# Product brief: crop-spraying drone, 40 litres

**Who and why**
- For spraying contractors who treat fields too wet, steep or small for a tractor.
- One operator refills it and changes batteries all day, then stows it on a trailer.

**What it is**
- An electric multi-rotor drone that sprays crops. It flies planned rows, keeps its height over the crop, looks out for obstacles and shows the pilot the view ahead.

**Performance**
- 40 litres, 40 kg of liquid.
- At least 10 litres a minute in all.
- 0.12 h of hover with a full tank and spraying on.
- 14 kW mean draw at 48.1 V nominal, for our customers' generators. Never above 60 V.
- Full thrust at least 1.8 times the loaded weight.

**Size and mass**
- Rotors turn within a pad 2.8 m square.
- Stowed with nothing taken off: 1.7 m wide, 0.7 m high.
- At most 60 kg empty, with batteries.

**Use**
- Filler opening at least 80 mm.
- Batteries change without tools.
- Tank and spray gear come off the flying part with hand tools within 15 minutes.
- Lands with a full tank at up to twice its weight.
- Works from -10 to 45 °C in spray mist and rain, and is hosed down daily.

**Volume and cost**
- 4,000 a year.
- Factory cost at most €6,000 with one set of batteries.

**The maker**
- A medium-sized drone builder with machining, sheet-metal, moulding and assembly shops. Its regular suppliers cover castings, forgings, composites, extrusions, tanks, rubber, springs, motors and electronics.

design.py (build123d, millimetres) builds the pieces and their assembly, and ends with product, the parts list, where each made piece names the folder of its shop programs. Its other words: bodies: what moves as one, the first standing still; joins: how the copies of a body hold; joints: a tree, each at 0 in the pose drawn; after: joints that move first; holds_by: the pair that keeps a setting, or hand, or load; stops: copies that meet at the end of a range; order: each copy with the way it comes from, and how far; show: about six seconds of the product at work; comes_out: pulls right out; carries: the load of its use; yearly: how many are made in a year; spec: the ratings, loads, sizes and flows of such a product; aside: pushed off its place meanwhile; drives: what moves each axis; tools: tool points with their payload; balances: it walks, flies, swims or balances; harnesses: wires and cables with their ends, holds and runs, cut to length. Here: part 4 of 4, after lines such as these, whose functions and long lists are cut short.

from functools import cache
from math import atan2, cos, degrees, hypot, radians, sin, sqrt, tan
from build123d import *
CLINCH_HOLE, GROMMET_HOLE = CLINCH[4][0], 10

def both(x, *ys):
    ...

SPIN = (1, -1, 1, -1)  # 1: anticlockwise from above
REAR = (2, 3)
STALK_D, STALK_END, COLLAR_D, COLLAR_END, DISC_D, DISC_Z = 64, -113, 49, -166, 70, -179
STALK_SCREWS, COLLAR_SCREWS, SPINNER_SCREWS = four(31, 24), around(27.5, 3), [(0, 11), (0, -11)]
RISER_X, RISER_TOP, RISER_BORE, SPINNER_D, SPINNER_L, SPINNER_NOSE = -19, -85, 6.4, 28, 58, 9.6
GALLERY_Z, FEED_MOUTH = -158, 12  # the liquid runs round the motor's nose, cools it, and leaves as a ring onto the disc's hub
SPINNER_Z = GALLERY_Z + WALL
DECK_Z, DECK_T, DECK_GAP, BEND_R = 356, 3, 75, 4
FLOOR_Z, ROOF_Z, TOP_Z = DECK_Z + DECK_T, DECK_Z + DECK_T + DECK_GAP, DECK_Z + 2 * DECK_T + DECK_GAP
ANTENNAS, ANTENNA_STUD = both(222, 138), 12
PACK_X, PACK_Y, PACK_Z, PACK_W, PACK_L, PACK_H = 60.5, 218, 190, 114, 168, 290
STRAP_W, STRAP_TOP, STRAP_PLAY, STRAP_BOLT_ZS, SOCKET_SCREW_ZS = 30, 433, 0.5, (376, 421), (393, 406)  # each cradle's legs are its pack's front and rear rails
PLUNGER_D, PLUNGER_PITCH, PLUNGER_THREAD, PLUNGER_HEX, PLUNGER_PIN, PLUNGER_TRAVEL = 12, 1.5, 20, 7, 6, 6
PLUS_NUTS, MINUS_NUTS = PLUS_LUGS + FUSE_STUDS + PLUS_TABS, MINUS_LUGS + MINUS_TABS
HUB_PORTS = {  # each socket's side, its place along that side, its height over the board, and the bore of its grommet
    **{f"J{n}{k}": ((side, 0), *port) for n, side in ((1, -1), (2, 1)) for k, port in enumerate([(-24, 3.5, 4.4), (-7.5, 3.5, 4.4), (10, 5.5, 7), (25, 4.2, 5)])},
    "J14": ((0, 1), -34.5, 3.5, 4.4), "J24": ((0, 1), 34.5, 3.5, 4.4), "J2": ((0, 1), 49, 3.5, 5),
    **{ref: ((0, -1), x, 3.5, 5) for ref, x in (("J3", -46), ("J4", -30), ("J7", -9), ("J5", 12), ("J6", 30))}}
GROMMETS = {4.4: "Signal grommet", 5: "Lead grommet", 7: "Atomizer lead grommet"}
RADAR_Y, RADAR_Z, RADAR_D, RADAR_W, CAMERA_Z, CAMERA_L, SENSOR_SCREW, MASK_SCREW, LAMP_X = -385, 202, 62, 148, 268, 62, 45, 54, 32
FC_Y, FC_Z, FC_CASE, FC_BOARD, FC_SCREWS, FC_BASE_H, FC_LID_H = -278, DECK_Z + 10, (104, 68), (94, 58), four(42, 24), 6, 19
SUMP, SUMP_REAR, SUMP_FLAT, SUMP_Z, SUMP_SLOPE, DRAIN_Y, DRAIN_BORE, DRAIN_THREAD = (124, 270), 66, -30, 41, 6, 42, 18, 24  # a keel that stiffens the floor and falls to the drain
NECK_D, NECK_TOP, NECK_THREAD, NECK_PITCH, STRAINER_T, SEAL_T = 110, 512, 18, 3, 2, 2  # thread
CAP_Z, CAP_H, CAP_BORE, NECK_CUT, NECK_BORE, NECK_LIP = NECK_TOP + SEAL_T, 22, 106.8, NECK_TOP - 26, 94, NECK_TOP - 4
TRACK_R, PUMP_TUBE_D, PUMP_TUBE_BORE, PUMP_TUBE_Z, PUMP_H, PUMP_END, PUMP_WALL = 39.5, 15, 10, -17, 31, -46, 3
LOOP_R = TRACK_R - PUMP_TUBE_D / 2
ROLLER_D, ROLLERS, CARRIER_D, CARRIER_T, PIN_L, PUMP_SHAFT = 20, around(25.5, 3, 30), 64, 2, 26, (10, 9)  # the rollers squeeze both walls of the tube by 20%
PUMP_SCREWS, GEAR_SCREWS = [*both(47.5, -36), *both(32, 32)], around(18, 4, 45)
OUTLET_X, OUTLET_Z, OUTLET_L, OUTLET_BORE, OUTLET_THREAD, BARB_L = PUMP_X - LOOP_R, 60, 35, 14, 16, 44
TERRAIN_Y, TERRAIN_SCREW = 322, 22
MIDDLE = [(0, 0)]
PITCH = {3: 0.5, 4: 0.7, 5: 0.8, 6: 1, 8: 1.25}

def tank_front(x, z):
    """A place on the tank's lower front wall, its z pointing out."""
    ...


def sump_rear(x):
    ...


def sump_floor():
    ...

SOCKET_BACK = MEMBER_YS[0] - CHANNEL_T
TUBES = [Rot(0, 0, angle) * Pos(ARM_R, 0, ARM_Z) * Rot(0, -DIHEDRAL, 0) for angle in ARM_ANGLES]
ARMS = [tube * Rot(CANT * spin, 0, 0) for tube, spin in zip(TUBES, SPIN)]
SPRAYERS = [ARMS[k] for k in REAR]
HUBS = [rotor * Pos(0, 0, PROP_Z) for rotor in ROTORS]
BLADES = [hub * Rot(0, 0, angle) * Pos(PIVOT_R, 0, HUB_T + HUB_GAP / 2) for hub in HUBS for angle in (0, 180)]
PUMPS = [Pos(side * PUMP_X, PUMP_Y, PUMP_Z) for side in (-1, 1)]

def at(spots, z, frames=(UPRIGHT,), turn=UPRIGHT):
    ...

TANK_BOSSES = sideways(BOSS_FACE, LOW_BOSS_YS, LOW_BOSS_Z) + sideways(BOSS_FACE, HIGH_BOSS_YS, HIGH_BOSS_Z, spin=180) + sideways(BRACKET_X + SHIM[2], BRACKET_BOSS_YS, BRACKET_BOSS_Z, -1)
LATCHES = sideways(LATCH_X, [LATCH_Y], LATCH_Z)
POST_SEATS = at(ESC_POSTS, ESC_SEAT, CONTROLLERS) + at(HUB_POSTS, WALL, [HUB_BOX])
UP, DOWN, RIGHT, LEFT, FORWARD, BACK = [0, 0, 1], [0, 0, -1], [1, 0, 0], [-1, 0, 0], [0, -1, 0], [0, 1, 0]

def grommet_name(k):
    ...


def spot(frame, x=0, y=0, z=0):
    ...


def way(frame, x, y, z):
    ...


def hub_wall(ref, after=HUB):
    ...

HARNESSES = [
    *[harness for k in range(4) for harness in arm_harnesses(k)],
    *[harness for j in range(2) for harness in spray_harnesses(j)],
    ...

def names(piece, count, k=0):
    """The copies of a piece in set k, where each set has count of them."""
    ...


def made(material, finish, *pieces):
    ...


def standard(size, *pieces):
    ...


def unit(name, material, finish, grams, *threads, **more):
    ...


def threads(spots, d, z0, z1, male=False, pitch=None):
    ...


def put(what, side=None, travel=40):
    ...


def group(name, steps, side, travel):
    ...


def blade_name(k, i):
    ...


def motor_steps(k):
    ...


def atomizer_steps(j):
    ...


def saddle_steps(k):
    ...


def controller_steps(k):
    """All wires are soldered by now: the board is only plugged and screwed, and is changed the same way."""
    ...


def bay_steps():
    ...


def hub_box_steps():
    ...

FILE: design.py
def arm_steps(k):
    n = k + 1
    up, down, out, left = [way(ARMS[k], *v) for v in (UP, DOWN, RIGHT, FORWARD)]
    return [put(f"Arm tube-{n}"), put(f"Motor mount-{n}", out, 120), put(f"Mount screw-{n}", way(ARMS[k], 0, SPIN[k], 0)), put(names("Clamp screw", 2, k), left),
            *saddle_steps(k), put(grommet_name(k), way(TUBES[k], *LEFT)), *controller_steps(k),
            *group(f"terminals {n}", [put(f"Terminal insulator-{n}"), put(names("Phase terminal", 3, k), out)], out, 40), put(names("Insulator screw", 2, k), out),
            *group(f"motor {n}", motor_steps(k), up, 40),
            put(names("Motor screw with thread lock", 4, k), down),
            put(names("Terminal washer", 3, k), out), put(names("Terminal screw", 3, k), out),
            put(f"Arm end cover-{n}", out, 60), put(names("Cover screw", 2, k), out, 70), *(atomizer_steps(REAR.index(k)) if k in REAR else [put(f"Window plug-{n}", down)])]


def propeller_steps(k):
    up, down = way(ARMS[k], *UP), way(ARMS[k], *DOWN)
    lower, upper = names("Hub plate", 2, k)
    washers = names("Friction washer", 4, k)
    return [*group(f"propeller {k + 1}", [put(lower), put(names("Pivot bush", 2, k) + names("Hub spacer", 4, k), up), put(washers[::2], up), put([blade_name(k, 0), blade_name(k, 1)], up),
                                          put(names("Strap post", 2, k), up), put(washers[1::2], up), put(upper, up, 50), put(names("Pivot bolt", 2, k), up, 50), put(names("Pivot nut", 2, k), down)], up, 40),
            put(names("Hub bolt with thread lock", 4, k), up, 50)]


def roller_steps(m):
    lower, upper = ([f"Pump bearing outer ring-{n}", f"Pump bearing inner ring-{n}"] for n in (2 * m + 1, 2 * m + 2))
    return group(f"pump roller {m + 1}", [put(f"Roller pin-{m + 1}"), put(lower, DOWN), put(f"Pump roller-{m + 1}", UP), put(upper, UP)], UP, 40)


def pump_steps(j):
    n = j + 1
    lower, upper = names("Roller carrier", 2, j)
    return [put([f"Pump motor-{n}", f"Pump shaft-{n}"], UP, 80), put(names("Gearbox screw with thread lock", 4, j), DOWN), put(f"Pump housing-{n}", DOWN),
            *group(f"pump rotor {n}", [put(lower), *[step for m in range(3 * j, 3 * j + 3) for step in roller_steps(m)], put(upper, UP)], DOWN, 40),
            *group(f"pump tube {n}", [put(f"Pump tube-{n}"), put(names("Pump tube clip", 2, j), FORWARD), put(names("Hose coupler", 2, j), FORWARD)], DOWN, 40), put(f"Pump cover-{n}", DOWN), put(names("Pump screw", 4, j), DOWN, 50),
            put(names("Hose plug", 2, j), FORWARD), put(names("Hose end", 2, n), FORWARD), put(names("Hose clip", 2, n), FORWARD)]  # they go on later, with their hoses


def leg_steps(j):
    n, out, inward = j + 1, (RIGHT, LEFT)[j], (LEFT, RIGHT)[j]
    front, rear = ((1, 4), (2, 3))[j]
    return [*group(f"leg {n}", [put(f"Module rail-{n}"), put(f"Leg socket-{front}", FORWARD, 60), put(f"Leg socket-{rear}", BACK, 60),
                                put(names("Rail washer", 2, j) + names("Rail rest", 2, j), UP), put(names("Rail screw", 2, j) + names("Rest screw with thread lock", 2, j), UP),
                                put([f"Coupling bolt-{front}", f"Coupling bolt-{rear}"], DOWN, 70), put([f"Coupling block-{front}", f"Coupling block-{rear}"], UP),
                                put(f"Landing leg-{n}", DOWN, 60), put(names("Leg bolt", 2, j), out, 60), put(names("Leg nut", 2, j), inward),
                                put([f"Tube plug-{front}", f"Tube plug-{rear}"], UP), put(names("Hanger spacer", 2, j), out, 60), put(f"Tank hanger-{n}", out),
                                put(names("Hanger bolt", 2, j), out, 60), put(names("Hanger washer", 2, j), inward), put(names("Hanger nut", 2, j), inward)], out, 80),
            put(names("Leg sleeve", 2, j) + names("Tank washer", 2, j), out), put(names("Hanger screw", 2, j) + names("Tank bolt", 2, j), out)]


def module_steps():
    bosses, front = names("Tank boss", 12), way(tank_front(0, 0), *UP)
    return [put("Tank-1"), put("Filler neck-1", UP), put(bosses[0:2] + bosses[4:6] + bosses[10:12], RIGHT), put(bosses[2:4] + bosses[6:10], LEFT),
            *[put(names(piece, 2), way(sump_rear(0), *UP)) for piece in ("Tank outlet", "Suction strainer", "Hose end", "Hose clip")],
            *[put(piece, way(sump_floor(), *UP)) for piece in ("Drain spout-1", "Drain cap-1")], *[put(shim, way(boss, *UP)) for shim, boss in zip(names("Tank shim", 12), TANK_BOSSES)],
            put(["Sensor gland-1", "Cable clip-1"], front), put("Level sensor-1", front, 60), put(names("Cable clip", 4)[1:], BACK), put("Cable clip-5", FORWARD),
            *group("pumps", [put("Pump bracket-1"), put(names("Pump nut", 8), UP), *pump_steps(0), *pump_steps(1), put("Terrain radar-1", DOWN), put(names("Radar screw with thread lock", 2), UP)], BACK, 190),
            put(names("Tank washer", 2, 2), LEFT, 14), put(names("Tank washer", 2, 3), RIGHT, 14), put(names("Bracket screw", 2), LEFT, 16), put(names("Bracket screw", 2, 1), RIGHT, 16), *leg_steps(0), *leg_steps(1),
            put(names("Module tie", 2), UP, 180)]


LIFT_MOTOR = "frameless brushless outrunner motor, stator 136 x 27, 36 slots 42 poles, 78 KV, 48 V 4 kW, sensorless"
PUMP_MOTOR = "brushless planetary gear motor 58 mm, 10:1, 48 V 120 W, 480 rpm, 2 N m, Hall encoder and CAN driver, IP67"
DISC_MOTOR = "sealed brushless motor 28 x 58, 48 V 400 W with its nose in the liquid, 16000 rpm, with ball bearings, shaft seal and CAN driver"
PLUNGER = "index plunger M12x1.5, pin 6, travel 6, no rest position"  # its own spring presses with 6 to 18 N
HOSE_COUPLING = "panel quick coupling with thumb latch, both halves valved, barbs 10 and 8 mm"
POSTS, SADDLE_GROMMETS = names("Phase terminal", 12 + len(POST_SEATS))[12:], names("Signal grommet", 10)[6:]
ROTOR_PIECES = {"Motor shaft": 1, "Rotor bell": 1, "Rotor yoke": 1, "Yoke pin": 2, "Magnet ring": 1, "Lower bearing inner ring": 1, "Upper bearing inner ring": 1, "Bearing sleeve": 1, "Shaft retainer": 1, "Retainer screw with thread lock": 1,
                "Hub plate": 2, "Hub spacer": 4, "Hub bolt with thread lock": 4, "Pivot bush": 2, "Friction washer": 4, "Pivot bolt": 2, "Pivot nut": 2}
FOLDS = [f"blade {k + 1}{'ab'[i]}" for k in range(4) for i in range(2)]
BAR_NUTS = {"Plus": names("Busbar nut", len(PLUS_NUTS)), "Minus": names("Busbar nut", len(PLUS_NUTS + MINUS_NUTS))[len(PLUS_NUTS):]}

product = {
    "name": "Agricultural spraying quadcopter drone",
    "yearly": 4000,
    "pieces": {
        **made("aluminium 6061-T6", "black paint", "Bottom deck", "Top deck", "Side rail", "Cross member", "Tail member", "Tail rail", "Front member", "Arm tube", "Motor mount", "Handle", "Battery cradle", "Latch block",
               "Landing leg", "Leg socket", "Leg sleeve", "Module rail", "Rail rest", "Coupling block", "Module tie", "Tank hanger"),
        **made("aluminium 6061-T6", "aluminium", "Bearing sleeve"),
        **made("aluminium 5052-H32", "black paint", "Nose bracket", "Pump bracket"),
        **made("aluminium 7075-T6", "black paint", "Hub plate"),
        **made("aluminium A380", "black paint", "Lower root clamp", "Upper root clamp", "Controller case", "Motor base", "Rotor bell", "Flight controller base"),
        **made("mild steel S235", "black paint", "Rotor yoke"),
        **made("alloy steel 42CrMo4", "nickel", "Motor shaft"),
        **made("stainless steel 304", "stainless steel", "Strap post", "Shaft retainer", "Roller carrier"),
        **made("stainless steel 303", "stainless steel", "Pivot bush"),
        **made("brass C360", "silver", "Phase terminal"),
        **made("copper", "red paint", "Plus busbar"),
        **made("copper", "black paint", "Minus busbar"),
        **made("PBT-GF30", "#303032 plastic", "Propeller blade CCW", "Propeller blade CW"),
        **made("PA6-GF30", "black plastic", "Controller saddle", "Controller clamp", "Atomizer stalk", "Feed collar", "Feed ring", "Battery guide", "Pump housing", "Pump cover"),
        **made("PA6-GF30", "#3c3c3e plastic", "Arm end cover"),
        **made("PA6-GF30 V0", "black plastic", "Power tray", "Cable hub box"),
        **made("PPS-GF40", "black plastic", "Terminal insulator"),
        **made("PC-ABS", "#4a4a4d paint", "Nose cowl"),
        **made("ASA", "black plastic", "Camera mask", "Cable hub cover", "Flight controller lid"),
        **made("acetal (POM)", "black plastic", "Atomizer disc"),
        **made("acetal (POM)", "white plastic", "Pump roller"),
        **made("PP", "white plastic", "Strainer"),
        **made("rubber EPDM", "black rubber", "Controller gasket", "Cap seal", "Front arm grommet", "Rear arm grommet", "Cable comb", "Window plug", "Feed gasket", "Neck collar", "Socket gasket",
               "Flight controller gasket", "Port seal"),
        **made("foam", "black rubber", "Hub box gasket", "Hatch gasket"),
        **made("silicone", "grey rubber", "Thermal pad"),
        **made("FR4", "black", "Speed controller board", "Cable hub board", "Flight controller board"),
        **made("HDPE", "#ececea plastic", "Tank"),
        **made("PP-GF30", "black plastic", "Filler cap"),
        **standard("ISO7380 M3x8", "Disc screw with thread lock"),
        **standard("ISO7380 M3x16", "Atomizer screw"),
        **standard("ISO4762 M3x30", "Lid screw"),
        **standard("ISO7380 M4x8", "Stalk screw", "Mask screw", "Guide screw", "Tray screw"),
        **standard("ISO7380 M4x10", "Gearbox screw with thread lock", "Cowl screw"),
        **standard("ISO7380 M4x12", "Hatch screw"),
        **standard("ISO4762 M4x10", "Insulator screw", "Cover screw"),
        **standard("ISO4762 M4x40", "Controller screw", "Pump screw"),
        **standard("ISO7380 M5x8", "Frame screw with thread lock", "Mount screw"),
        **standard("ISO7380 M5x10", "Sensor screw with thread lock", "Radar screw with thread lock", "Post screw"),
        **standard("ISO7380 M5x10", "Terminal screw"),  # drawn seated, without the 2 mm of its lug
        **standard("ISO7380 M5x12", "Nose screw", "Guide bolt", "Latch screw with thread lock"),
        **standard("ISO7380 M5x14", "Cradle bolt", "Socket foot screw"),
        **standard("ISO7380 M6x14", "Hanger screw", "Socket screw"),
        **standard("ISO4017 M6x14", "Bracket screw"),
        **standard("ISO7380 M6x12", "Handle screw with thread lock", "Retainer screw with thread lock"),
        **standard("ISO7380 M6x12", "Lug screw"),  # drawn seated, without the 2 mm of its lug
        **standard("ISO7380 M6x16", "Rail screw"),
        **standard("ISO7380 M6x20", "Rest screw with thread lock"),
        **standard("ISO4762 M6x16", "Clamp screw", "Motor screw with thread lock"),
        **standard("ISO7380 M6x35", "Hub bolt with thread lock"),
        **standard("ISO7380 M6x40", "Tank bolt"),
        **standard("ISO7380 M6x45", "Leg bolt"),
        **standard("ISO7380 M6x55", "Hanger bolt"),
        **standard("ISO4762 M6x90", "Root bolt"),
        **standard("ISO7380 M8x35", "Pivot bolt", "Coupling bolt"),
        **standard("ISO7040 M5", "Cradle nut"),
        **standard("ISO7040 M6", "Root nut", "Leg nut", "Hanger nut", "Antenna nut"),
        **standard("ISO7040 M8", "Pivot nut", "Coupling nut"),
        **standard("CLINCH M4", "Deck nut", "Tray nut", "Pump nut"),
        **standard("CLINCH M6", "Busbar nut"),
        **standard("TAPPING 2.9x9.5", "Collar screw", "Busbar screw"),
        **standard("TAPPING 2.9x16", "Cable hub screw"),
        **standard("ISO2338 6x26", "Roller pin"),
        **{f"{place} bearing {ring} ring": {"bought": f"BEARING {size}"} for place, size in (("Lower", 6203), ("Upper", 6003)) for ring in ("outer", "inner")},  # sealed, 2RS, with C3 play for the tight seats
        **{f"Pump bearing {ring} ring": {"bought": "BEARING 686"} for ring in ("outer", "inner")},
        "Stator core": unit(LIFT_MOTOR, "laminated silicon steel", "steel", 800),
        "Stator winding": unit(LIFT_MOTOR, "copper, resin coated", "copper", 390),
        "Magnet ring": unit(LIFT_MOTOR, "neodymium magnets", "nickel", 200),
        "Pump motor": unit(PUMP_MOTOR, "aluminium", "black paint", 460, threads(GEAR_SCREWS, 4, 0, 9)),
        "Pump shaft": unit(PUMP_MOTOR, "stainless steel", "stainless steel", 35),
        "Atomizer motor": unit(DISC_MOTOR, "aluminium", "aluminium", 165, threads(SPINNER_SCREWS, 3, 0, 7)),
        "Atomizer shaft": unit(DISC_MOTOR, "stainless steel", "stainless steel", 10, threads(MIDDLE, 3, DISC_Z + 2 - SPINNER_Z, DISC_Z + 10 - SPINNER_Z)),
        "Battery": unit("hard-case lithium battery pack with keyed plug, 13S, 48.1 V 20 Ah, 962 Wh, 20 C for 30 s, with guide grooves, BMS protection on CAN, thermistor, fuse and power switch", "plastic case", "#2a2a2c plastic", 6700),
        "Battery socket": unit("keyed blind-mate battery socket, 2 floating poles, 60 V 300 A, 500 A for 30 s, with braid tails and 3 signal pins on a lead", "PA66 with plated copper contacts", "black plastic", 120,
                               [{"male": False, "d": 5, "pitch": PITCH[5], "from": [0, SOCKET_BACK, z], "to": [0, SOCKET_BACK - 10, z]} for z in SOCKET_SCREW_ZS]),
        **{f"{use} fuse": unit(f"sealed bolt-on fuse holder, M6 tab and lead, with blade fuse {amps} A 80 V", "PA66 with a tinned copper tab", "black plastic", 18) for use, amps in (("Flight", 5), ("Spray", 30))},
        "RTK antenna": unit("helical RTK GNSS antenna with M6 stud and coax lead", "ASA radome", "black plastic", 30, threads(MIDDLE, 6, 0, -ANTENNA_STUD, True)),
        "Obstacle radar": unit("forward obstacle radar, 12 V 5 W, CAN, IP67", "ASA radome", "#262628 plastic", 330, threads(both(SENSOR_SCREW, 0), 5, 0, 8)),
        "Terrain radar": unit("terrain radar, 12 V 2 W, CAN, IP67", "ASA radome", "black plastic", 60, threads(both(TERRAIN_SCREW, 0), 5, 0, -8)),
        "Pilot camera": unit("pilot camera with radio link and two LED lamps, 12 V 6 W, IP67", "aluminium", "black paint", 190, threads(both(SENSOR_SCREW, 0), 5, 0, 8), threads(both(MASK_SCREW, 0), 4, CAMERA_L, CAMERA_L - 8)),
        "Level sensor": unit("hydrostatic level sensor, 12 V, CAN, IP68", "PP", "#d8d8d6 plastic", 25),
        "Sensor gland": unit("push-in tank grommet for a 22 mm hole, bore 18", "rubber EPDM", "black rubber", 20),
        "Deck grommet": unit("rubber grommet for a 35 mm hole, 35 x 28, 3 mm panel", "rubber EPDM", "black rubber", 4),
        **{piece: unit(f"sealing rubber grommet for a {GROMMET_HOLE} mm hole, bore {bore}, 2.5 mm panel", "rubber EPDM", "black rubber", 0.6) for bore, piece in GROMMETS.items()},
        "Vent membrane": unit("snap-in membrane vent for a 6 mm hole, IP67", "silicone", "grey rubber", 0.2),
        "Cable clip": unit("weld-on cable clip, 5 mm", "HDPE", "#505052 plastic", 2),
        "Tank boss": unit("spin-weld boss 18 mm with blind stainless insert M6", "HDPE", "#ececea plastic", 5, threads(MIDDLE, 6, 0, -7.6)),
        **{piece: unit("aluminium washer 6.6 x 22 x 2", "aluminium", "black paint", 1.9) for piece in ("Tank shim", "Tank washer")},
        "Tank outlet": unit("spin-weld socket M16 x 1.5", "HDPE", "#ececea plastic", 1.4, threads(MIDDLE, OUTLET_THREAD, 12, 2, pitch=1.5)),
        "Suction strainer": unit("screw-in suction strainer M16 x 1.5, 13 x 60, 50 mesh, with seal and hose barb 8 mm", "PP", "black plastic", 5, threads(MIDDLE, OUTLET_THREAD, 12, 3, True, 1.5)),
        "Drain spout": unit("spin-weld drain spout M24 x 2", "HDPE", "#ececea plastic", 3, threads(MIDDLE, DRAIN_THREAD, 2, 12, True, 2)),
        "Drain cap": unit("screw cap M24 x 2 with liner", "PP", "white plastic", 4, threads(MIDDLE, DRAIN_THREAD, 3, 12, pitch=2)),
        "Filler neck": unit("spin-weld threaded tank neck 110 x 3 with strainer seat", "HDPE", "#ececea plastic", 60, threads(MIDDLE, NECK_D, NECK_LIP, NECK_LIP - NECK_THREAD, True, NECK_PITCH)),
        "Vent valve": unit("press-in vent valve 12 mm", "rubber EPDM", "black rubber", 3),
        "Tube plug": unit("ribbed tube plug for tube 25 x 2", "rubber EPDM", "black rubber", 3),
        "Pump tube": unit("peristaltic pump hose 15 x 10", "rubber EPDM", "#e6dcb8 rubber", 19, tube=PUMP_TUBE_D, flexible=True),
        "Hose coupler": unit(HOSE_COUPLING, "PP", "white plastic", 6),
        "Hose plug": unit(HOSE_COUPLING, "PP", "white plastic", 3),
        "Pump tube clip": unit("ear clip for 15 mm hose, band 7 x 0.6", "stainless steel", "stainless steel", 2),
        "Hose end": unit("spray hose 12 x 8", "rubber EPDM", "black rubber", 0.9),
        "Hose clip": unit("ear clip for 12 mm hose, band 5 x 0.5", "stainless steel", "stainless steel", 1),
        "Yoke pin": unit("slotted spring pin ISO 8752 2 x 6", "stainless spring steel 301", "stainless steel", 0.1),
        "Hatch washer": unit("spring lock washer M4, DIN 127 B, 4.1 x 7.6 x 0.9", "stainless spring steel 301", "stainless steel", 0.2),
        **{piece: unit("spring lock washer M5, DIN 127 B, 5.1 x 9.2 x 1.2", "stainless spring steel 301", "stainless steel", 0.4) for piece in ("Terminal washer", "Post washer")},
        **{piece: unit("spring lock washer M6, DIN 127 B, 6.1 x 11.8 x 1.6", "stainless spring steel 301", "stainless steel", 0.9) for piece in ("Lug washer", "Socket washer", "Rail washer")},
        "Hanger washer": unit("large washer ISO 7093 M6, 6.4 x 18 x 1.6", "stainless steel A2", "stainless steel", 2.8),
        "Hanger spacer": unit("aluminium round spacer M6 x 40, plain, outside 10", "aluminium", "black paint", 5),
        "Nose pad": unit("self-adhesive EPDM foam strip 20 x 15", "foam", "black rubber", 3),
        "Damper": unit("rubber buffer 10 x 10, M3 stud and M3 bush", "steel and rubber", "black rubber", 3, threads(MIDDLE, 3, 0, -5, True), threads(MIDDLE, 3, FC_Z - DECK_Z, FC_Z - DECK_Z - 6)),
        "Friction washer": unit("ptfe washer 12.3 x 36 x 1", "PTFE", "black plastic", 2),
        "Hub spacer": unit("aluminium round spacer M6 x 14, plain, outside 10", "aluminium", "black paint", 2),
        "Latch body": unit(PLUNGER, "stainless steel", "stainless steel", 16, threads(MIDDLE, PLUNGER_D, -1, -PLUNGER_THREAD, True, PLUNGER_PITCH)),
        "Latch pin": unit(PLUNGER, "stainless steel pin with a PA6 knob", "black plastic", 16),
    },
    "bodies": {
        "frame": ["Bottom deck-1"],
        **{f"rotor {k + 1}": [name for piece, count in ROTOR_PIECES.items() for name in names(piece, count, k)] for k in range(4)},
        **{fold: [blade_name(m // 2, m % 2), f"Strap post-{m + 1}"] for m, fold in enumerate(FOLDS)},
        **{f"disc {n}": [f"Atomizer shaft-{n}", f"Atomizer disc-{n}", f"Disc screw with thread lock-{n}"] for n in (1, 2)},
        **{f"pump {j + 1}": [f"Pump shaft-{j + 1}", *names("Roller carrier", 2, j), *names("Roller pin", 3, j), *names("Pump bearing inner ring", 6, j)] for j in range(2)},
        **{f"roller {n}": [f"Pump roller-{n}", *names("Pump bearing outer ring", 2, n - 1)] for n in range(1, 7)},
        **{f"battery {n}": [f"Battery-{n}"] for n in (1, 2)},
        **{f"latch {n}": [f"Latch pin-{n}"] for n in (1, 2)},
        "cap": ["Filler cap-1", "Cap seal-1", "Vent valve-1"],
    },
    "joins": [
        *[[f"{a}-{n}", f"{b}-{n}", how] for n in range(1, 5) for a, b, how in (
            ("Arm tube", "Lower root clamp", "clamp"), ("Arm tube", "Upper root clamp", "clamp"), ("Arm tube", "Motor mount", "clamp"), ("Arm tube", "Controller clamp", "clamp"),
            ("Stator core", "Motor base", "glue"), ("Magnet ring", "Rotor yoke", "glue"), ("Rotor bell", "Rotor yoke", "press"), ("Motor shaft", "Rotor bell", "press"),
            ("Lower bearing outer ring", "Motor base", "press"), ("Upper bearing outer ring", "Motor base", "press"))],
        *[[grommet_name(k), f"Arm tube-{k + 1}", "press"] for k in range(4)],
        *[[f"Window plug-{n}", f"Motor mount-{n}", "press"] for n in (1, 2)],
        *[[pad, f"Controller case-{k + 1}", "glue"] for k in range(4) for pad in names("Thermal pad", 2, k)],  # by its own tack
        *[[terminal, f"Controller saddle-{m // 5 + 1}" if m < 20 else "Cable hub box-1", "press"] for m, terminal in enumerate(POSTS)],
        *[[grommet, f"Controller saddle-{k + 1}", "snap"] for k, grommet in enumerate(SADDLE_GROMMETS)],
        *[[hub_wall(ref)["by"], "Cable hub box-1", "snap"] for ref in HUB_PORTS],
        *[[terminal, f"Terminal insulator-{k + 1}", "press"] for k in range(4) for terminal in names("Phase terminal", 3, k)],
        *[[f"Strap post-{m + 1}", blade_name(m // 2, m % 2), "press"] for m in range(8)],
        *[[pin, carrier, "press"] for j in range(2) for pin in names("Roller pin", 3, j) for carrier in names("Roller carrier", 2, j)],
        *[[ring, f"{seat}-{m + 1}", "press"] for m in range(6) for side, seat in (("outer", "Pump roller"), ("inner", "Roller pin")) for ring in names(f"Pump bearing {side} ring", 2, m)],
        *[[pin, f"{piece}-{k + 1}", "press"] for k in range(4) for pin in names("Yoke pin", 2, k) for piece in ("Rotor yoke", "Rotor bell")],
        *[[nut, f"{bar} busbar-1", "press"] for bar, nuts in BAR_NUTS.items() for nut in nuts],
        *[[nut, sheet, "press"] for piece, count, sheet in (("Deck nut", 8, "Top deck-1"), ("Tray nut", 4, "Bottom deck-1"), ("Pump nut", 8, "Pump bracket-1")) for nut in names(piece, count)],
        *[[f"Hose end-{n}", fitting, "press"] for n, fitting in enumerate(names("Suction strainer", 2) + names("Hose plug", 4) + names("Feed collar", 2), 1)],
        *[[f"Hose clip-{n}", f"Hose end-{n}", "clamp"] for n in range(1, 9)],
        *[[f"{piece}-{m + 1}", f"Pump tube-{m // 2 + 1}", how] for m in range(4) for piece, how in (("Hose coupler", "press"), ("Pump tube clip", "clamp"))],
        *[[fitting, "Tank-1", "weld"] for fitting in names("Tank boss", 12) + names("Tank outlet", 2) + names("Cable clip", 5) + ["Filler neck-1", "Drain spout-1"]],  # spun on; the clips with a hot plate
        *[[f"Cable comb-{m + 1}", f"Side rail-{m % 2 + 1}", "glue"] for m in range(4)],
        *[[f"Tube plug-{n}", f"Landing leg-{leg}", "press"] for n, leg in ((1, 1), (2, 2), (3, 2), (4, 1))],
        *[[grommet, "Bottom deck-1", "snap"] for grommet in names("Deck grommet", 2)],
        ["Nose pad-1", "Nose bracket-1", "glue"], ["Neck collar-1", "Top deck-1", "glue"], ["Hub box gasket-1", "Cable hub box-1", "glue"], ["Port seal-1", "Flight controller lid-1", "glue"],
        ["Vent membrane-1", "Flight controller lid-1", "snap"],
        ["Strainer-1", "Filler neck-1", "rests"], ["Sensor gland-1", "Tank-1", "press"], ["Level sensor-1", "Sensor gland-1", "press"], ["Vent valve-1", "Filler cap-1", "press"], ["Cap seal-1", "Filler cap-1", "press"],
    ],
    "joints": [
        *[{"name": f"rotor {k + 1}", "type": "hinge", "on": "frame", "moves": f"rotor {k + 1}", "at": spot(HUBS[k]), "axis": way(HUBS[k], *UP)} for k in range(4)],
        *[{"name": fold, "type": "hinge", "on": f"rotor {m // 2 + 1}", "moves": fold, "at": spot(BLADES[m]), "axis": way(BLADES[m], *UP), "range": sorted(SPIN[m // 2] * angle for angle in (-112, 120)),
           "holds_by": [f"Friction washer-{2 * m + 2}", blade_name(m // 2, m % 2)]} for m, fold in enumerate(FOLDS)],  # the range ends at the hub spacers
        *[{"name": f"disc {j + 1}", "type": "hinge", "on": "frame", "moves": f"disc {j + 1}", "at": spot(SPRAYERS[j], 0, 0, DISC_Z), "axis": way(SPRAYERS[j], *UP)} for j in range(2)],
        *[{"name": f"pump {j + 1}", "type": "hinge", "on": "frame", "moves": f"pump {j + 1}", "at": spot(PUMPS[j]), "axis": UP} for j in range(2)],
        *[{"name": f"roller {m + 1}", "type": "hinge", "on": f"pump {m // 3 + 1}", "moves": f"roller {m + 1}", "at": spot(place), "axis": UP} for m, place in enumerate(at(ROLLERS, PUMP_TUBE_Z, PUMPS))],
        *[{"name": f"latch {j + 1}", "type": "slide", "on": "frame", "moves": f"latch {j + 1}", "at": spot(place), "axis": way(place, *UP), "range": [0, PLUNGER_TRAVEL]} for j, place in enumerate(LATCHES)],
        *[{"name": f"battery {j + 1}", "type": "slide", "on": "frame", "moves": f"battery {j + 1}", "at": [x, y, TOP_Z], "axis": UP, "range": [0, 260], "comes_out": True, "holds_by": "hand", "after": {f"latch {j + 1}": PLUNGER_TRAVEL}} for j, (x, y) in enumerate(both(PACK_X, PACK_Y))],
        {"name": "cap", "type": "screw", "on": "frame", "moves": "cap", "at": [0, 0, CAP_Z], "axis": UP, "pitch": NECK_PITCH, "range": [0, 360 * NECK_THREAD / NECK_PITCH], "comes_out": True},
    ],
    "stops": [{"joint": f"battery {n}", "at": 0, "between": [f"Battery-{n}", f"Battery cradle-{n}"]} for n in (1, 2)],
    "drives": [
        *[{"joint": f"rotor {n}", "by": [f"Stator core-{n}", f"Magnet ring-{n}"], "rated": 16, "peak": 28, "speed": 2750 * 6} for n in range(1, 5)],
        *[{"joint": f"disc {n}", "by": [f"Atomizer motor-{n}", f"Atomizer shaft-{n}"], "rated": 0.21, "peak": 0.4, "speed": 16000 * 6} for n in (1, 2)],  # 6 litres a minute take 0.205 N m at 16000 rpm
        *[{"joint": f"pump {n}", "by": [f"Pump motor-{n}", f"Pump shaft-{n}"], "rated": 2, "peak": 4, "speed": 480 * 6} for n in (1, 2)],  # 13 ml a turn: 6 litres a minute each
    ],
    "tools": [{"on": "Tank-1", "at": [0, 0, SUMP_Z], "payload_kg": 40}],
    "balances": True,
    "carries": [{"on": ["Tank-1"], "newtons": 392}],
    "harnesses": HARNESSES,
    "order": [
        put("Bottom deck-1"), put(names("Tray nut", 4), DOWN), put("Power tray-1", UP), put(names("Tray screw", 4), UP),
        *[step for bar, nuts in BAR_NUTS.items() for step in group(f"{bar.lower()} bar", [put(f"{bar} busbar-1"), put(nuts, DOWN)], UP, 40)], put(names("Busbar screw", 10) + ["Flight fuse-1", "Spray fuse-1"], UP),
        *group("battery bay", bay_steps(), UP, 220), put(names("Socket washer", 6), UP), put(names("Socket screw", 6), UP),
        put(names("Side rail", 2) + names("Tail rail", 2) + ["Front member-1"], UP), put(names("Frame screw with thread lock", 16) + ["Nose bracket-1"], DOWN), put(names("Nose screw", 2), DOWN),
        put(names("Deck grommet", 2) + names("Cable comb", 4), UP, 80),
        put(names("Lower root clamp", 4), UP), *[step for k in range(4) for step in group(f"arm {k + 1}", arm_steps(k), UP, 60)], put(names("Upper root clamp", 4), UP),
        put(names("Lug washer", 9), UP), put(names("Lug screw", 9), UP), *group("hub box", hub_box_steps(), UP, 40), put(["Cable hub board-1", "Hub box gasket-1"], UP),
        put(names("Post washer", 23)[20:], UP), put(names("Cable hub screw", 4) + names("Post screw", 23)[20:], UP),
        put(names("Damper", 4), UP), put("Flight controller base-1", UP), put(["Flight controller board-1", "Flight controller gasket-1"], UP), put("Port seal-1", BACK, 20), put("Flight controller lid-1", UP),
        put(names("Lid screw", 4) + ["Vent membrane-1"], UP),
        put(["Obstacle radar-1", "Pilot camera-1"], FORWARD), put(names("Sensor screw with thread lock", 4) + ["Nose pad-1"], BACK), put("Camera mask-1", FORWARD, 60), put(names("Mask screw", 2), FORWARD),
        *group("top deck", [put("Top deck-1"), put(names("Deck nut", 8), DOWN), put(names("Latch block", 2), UP), put(names("Handle", 2) + names("RTK antenna", 2) + ["Neck collar-1"], UP),
                            put(names("Handle screw with thread lock", 4) + names("Latch screw with thread lock", 4) + names("Antenna nut", 2), DOWN)], UP, 50),
        put(names("Frame screw with thread lock", 34)[16:], UP), put(names("Root bolt", 20), UP, 100), put(names("Root nut", 20), DOWN),
        put("Battery guide-1", UP, 60), put(names("Guide screw", 2) + names("Guide bolt", 2), UP), *[put([f"Latch body-{j + 1}", f"Latch pin-{j + 1}"], way(place, *UP), 26) for j, place in enumerate(LATCHES)],
        *group("task module", module_steps(), DOWN, 360), put(names("Coupling nut", 4), UP, 90),
        put("Hatch gasket-1", UP), put("Cable hub cover-1", UP), put(names("Hatch washer", 2), UP), put(names("Hatch screw", 2), UP), put("Nose cowl-1", [0, -0.6, 0.8], 250), put(names("Cowl screw", 4), UP),
        put("Strainer-1", UP, 90), *group("cap", [put("Filler cap-1"), put("Cap seal-1", DOWN), put("Vent valve-1", UP)], UP, 40),
        *[step for k in range(4) for step in propeller_steps(k)],
        *[{**put(f"Battery-{j + 1}", UP, 330), "aside": {f"Latch pin-{j + 1}": [PLUNGER_TRAVEL * v for v in way(place, *UP)]}} for j, place in enumerate(LATCHES)],
    ],
    "show": [
        {"move": {fold: 90 for fold in FOLDS}, "seconds": 0.8},
        {"move": {fold: 0 for fold in FOLDS}, "seconds": 0.8},
        {"move": {**{f"rotor {k + 1}": 2160 * SPIN[k] for k in range(4)}, "pump 1": 1080, "pump 2": -1080, "disc 1": 3600, "disc 2": -3600}, "seconds": 4.4, "steady": True},
    ],
    "spec": {"grams": 48000, "volts": 48.1, "watts": 14000, "run_hours": 0.12, "use": "outdoor", "rpm": 1900,
             "flows": [{"of": "water", "in": spot(pump, -LOOP_R, PUMP_END - BARB_L + 1, PUMP_TUBE_Z), "out": spot(pump, LOOP_R, PUMP_END - BARB_L + 1, PUMP_TUBE_Z), "bore": 5} for pump in PUMPS[1:]]
             + [{"of": "water", "in": spot(arm, RISER_X, 0, RISER_TOP - 1), "out": spot(arm, (SPINNER_NOSE + FEED_MOUTH) / 4, 0, COLLAR_END + 1), "bore": 1} for arm in SPRAYERS[1:]]},
}
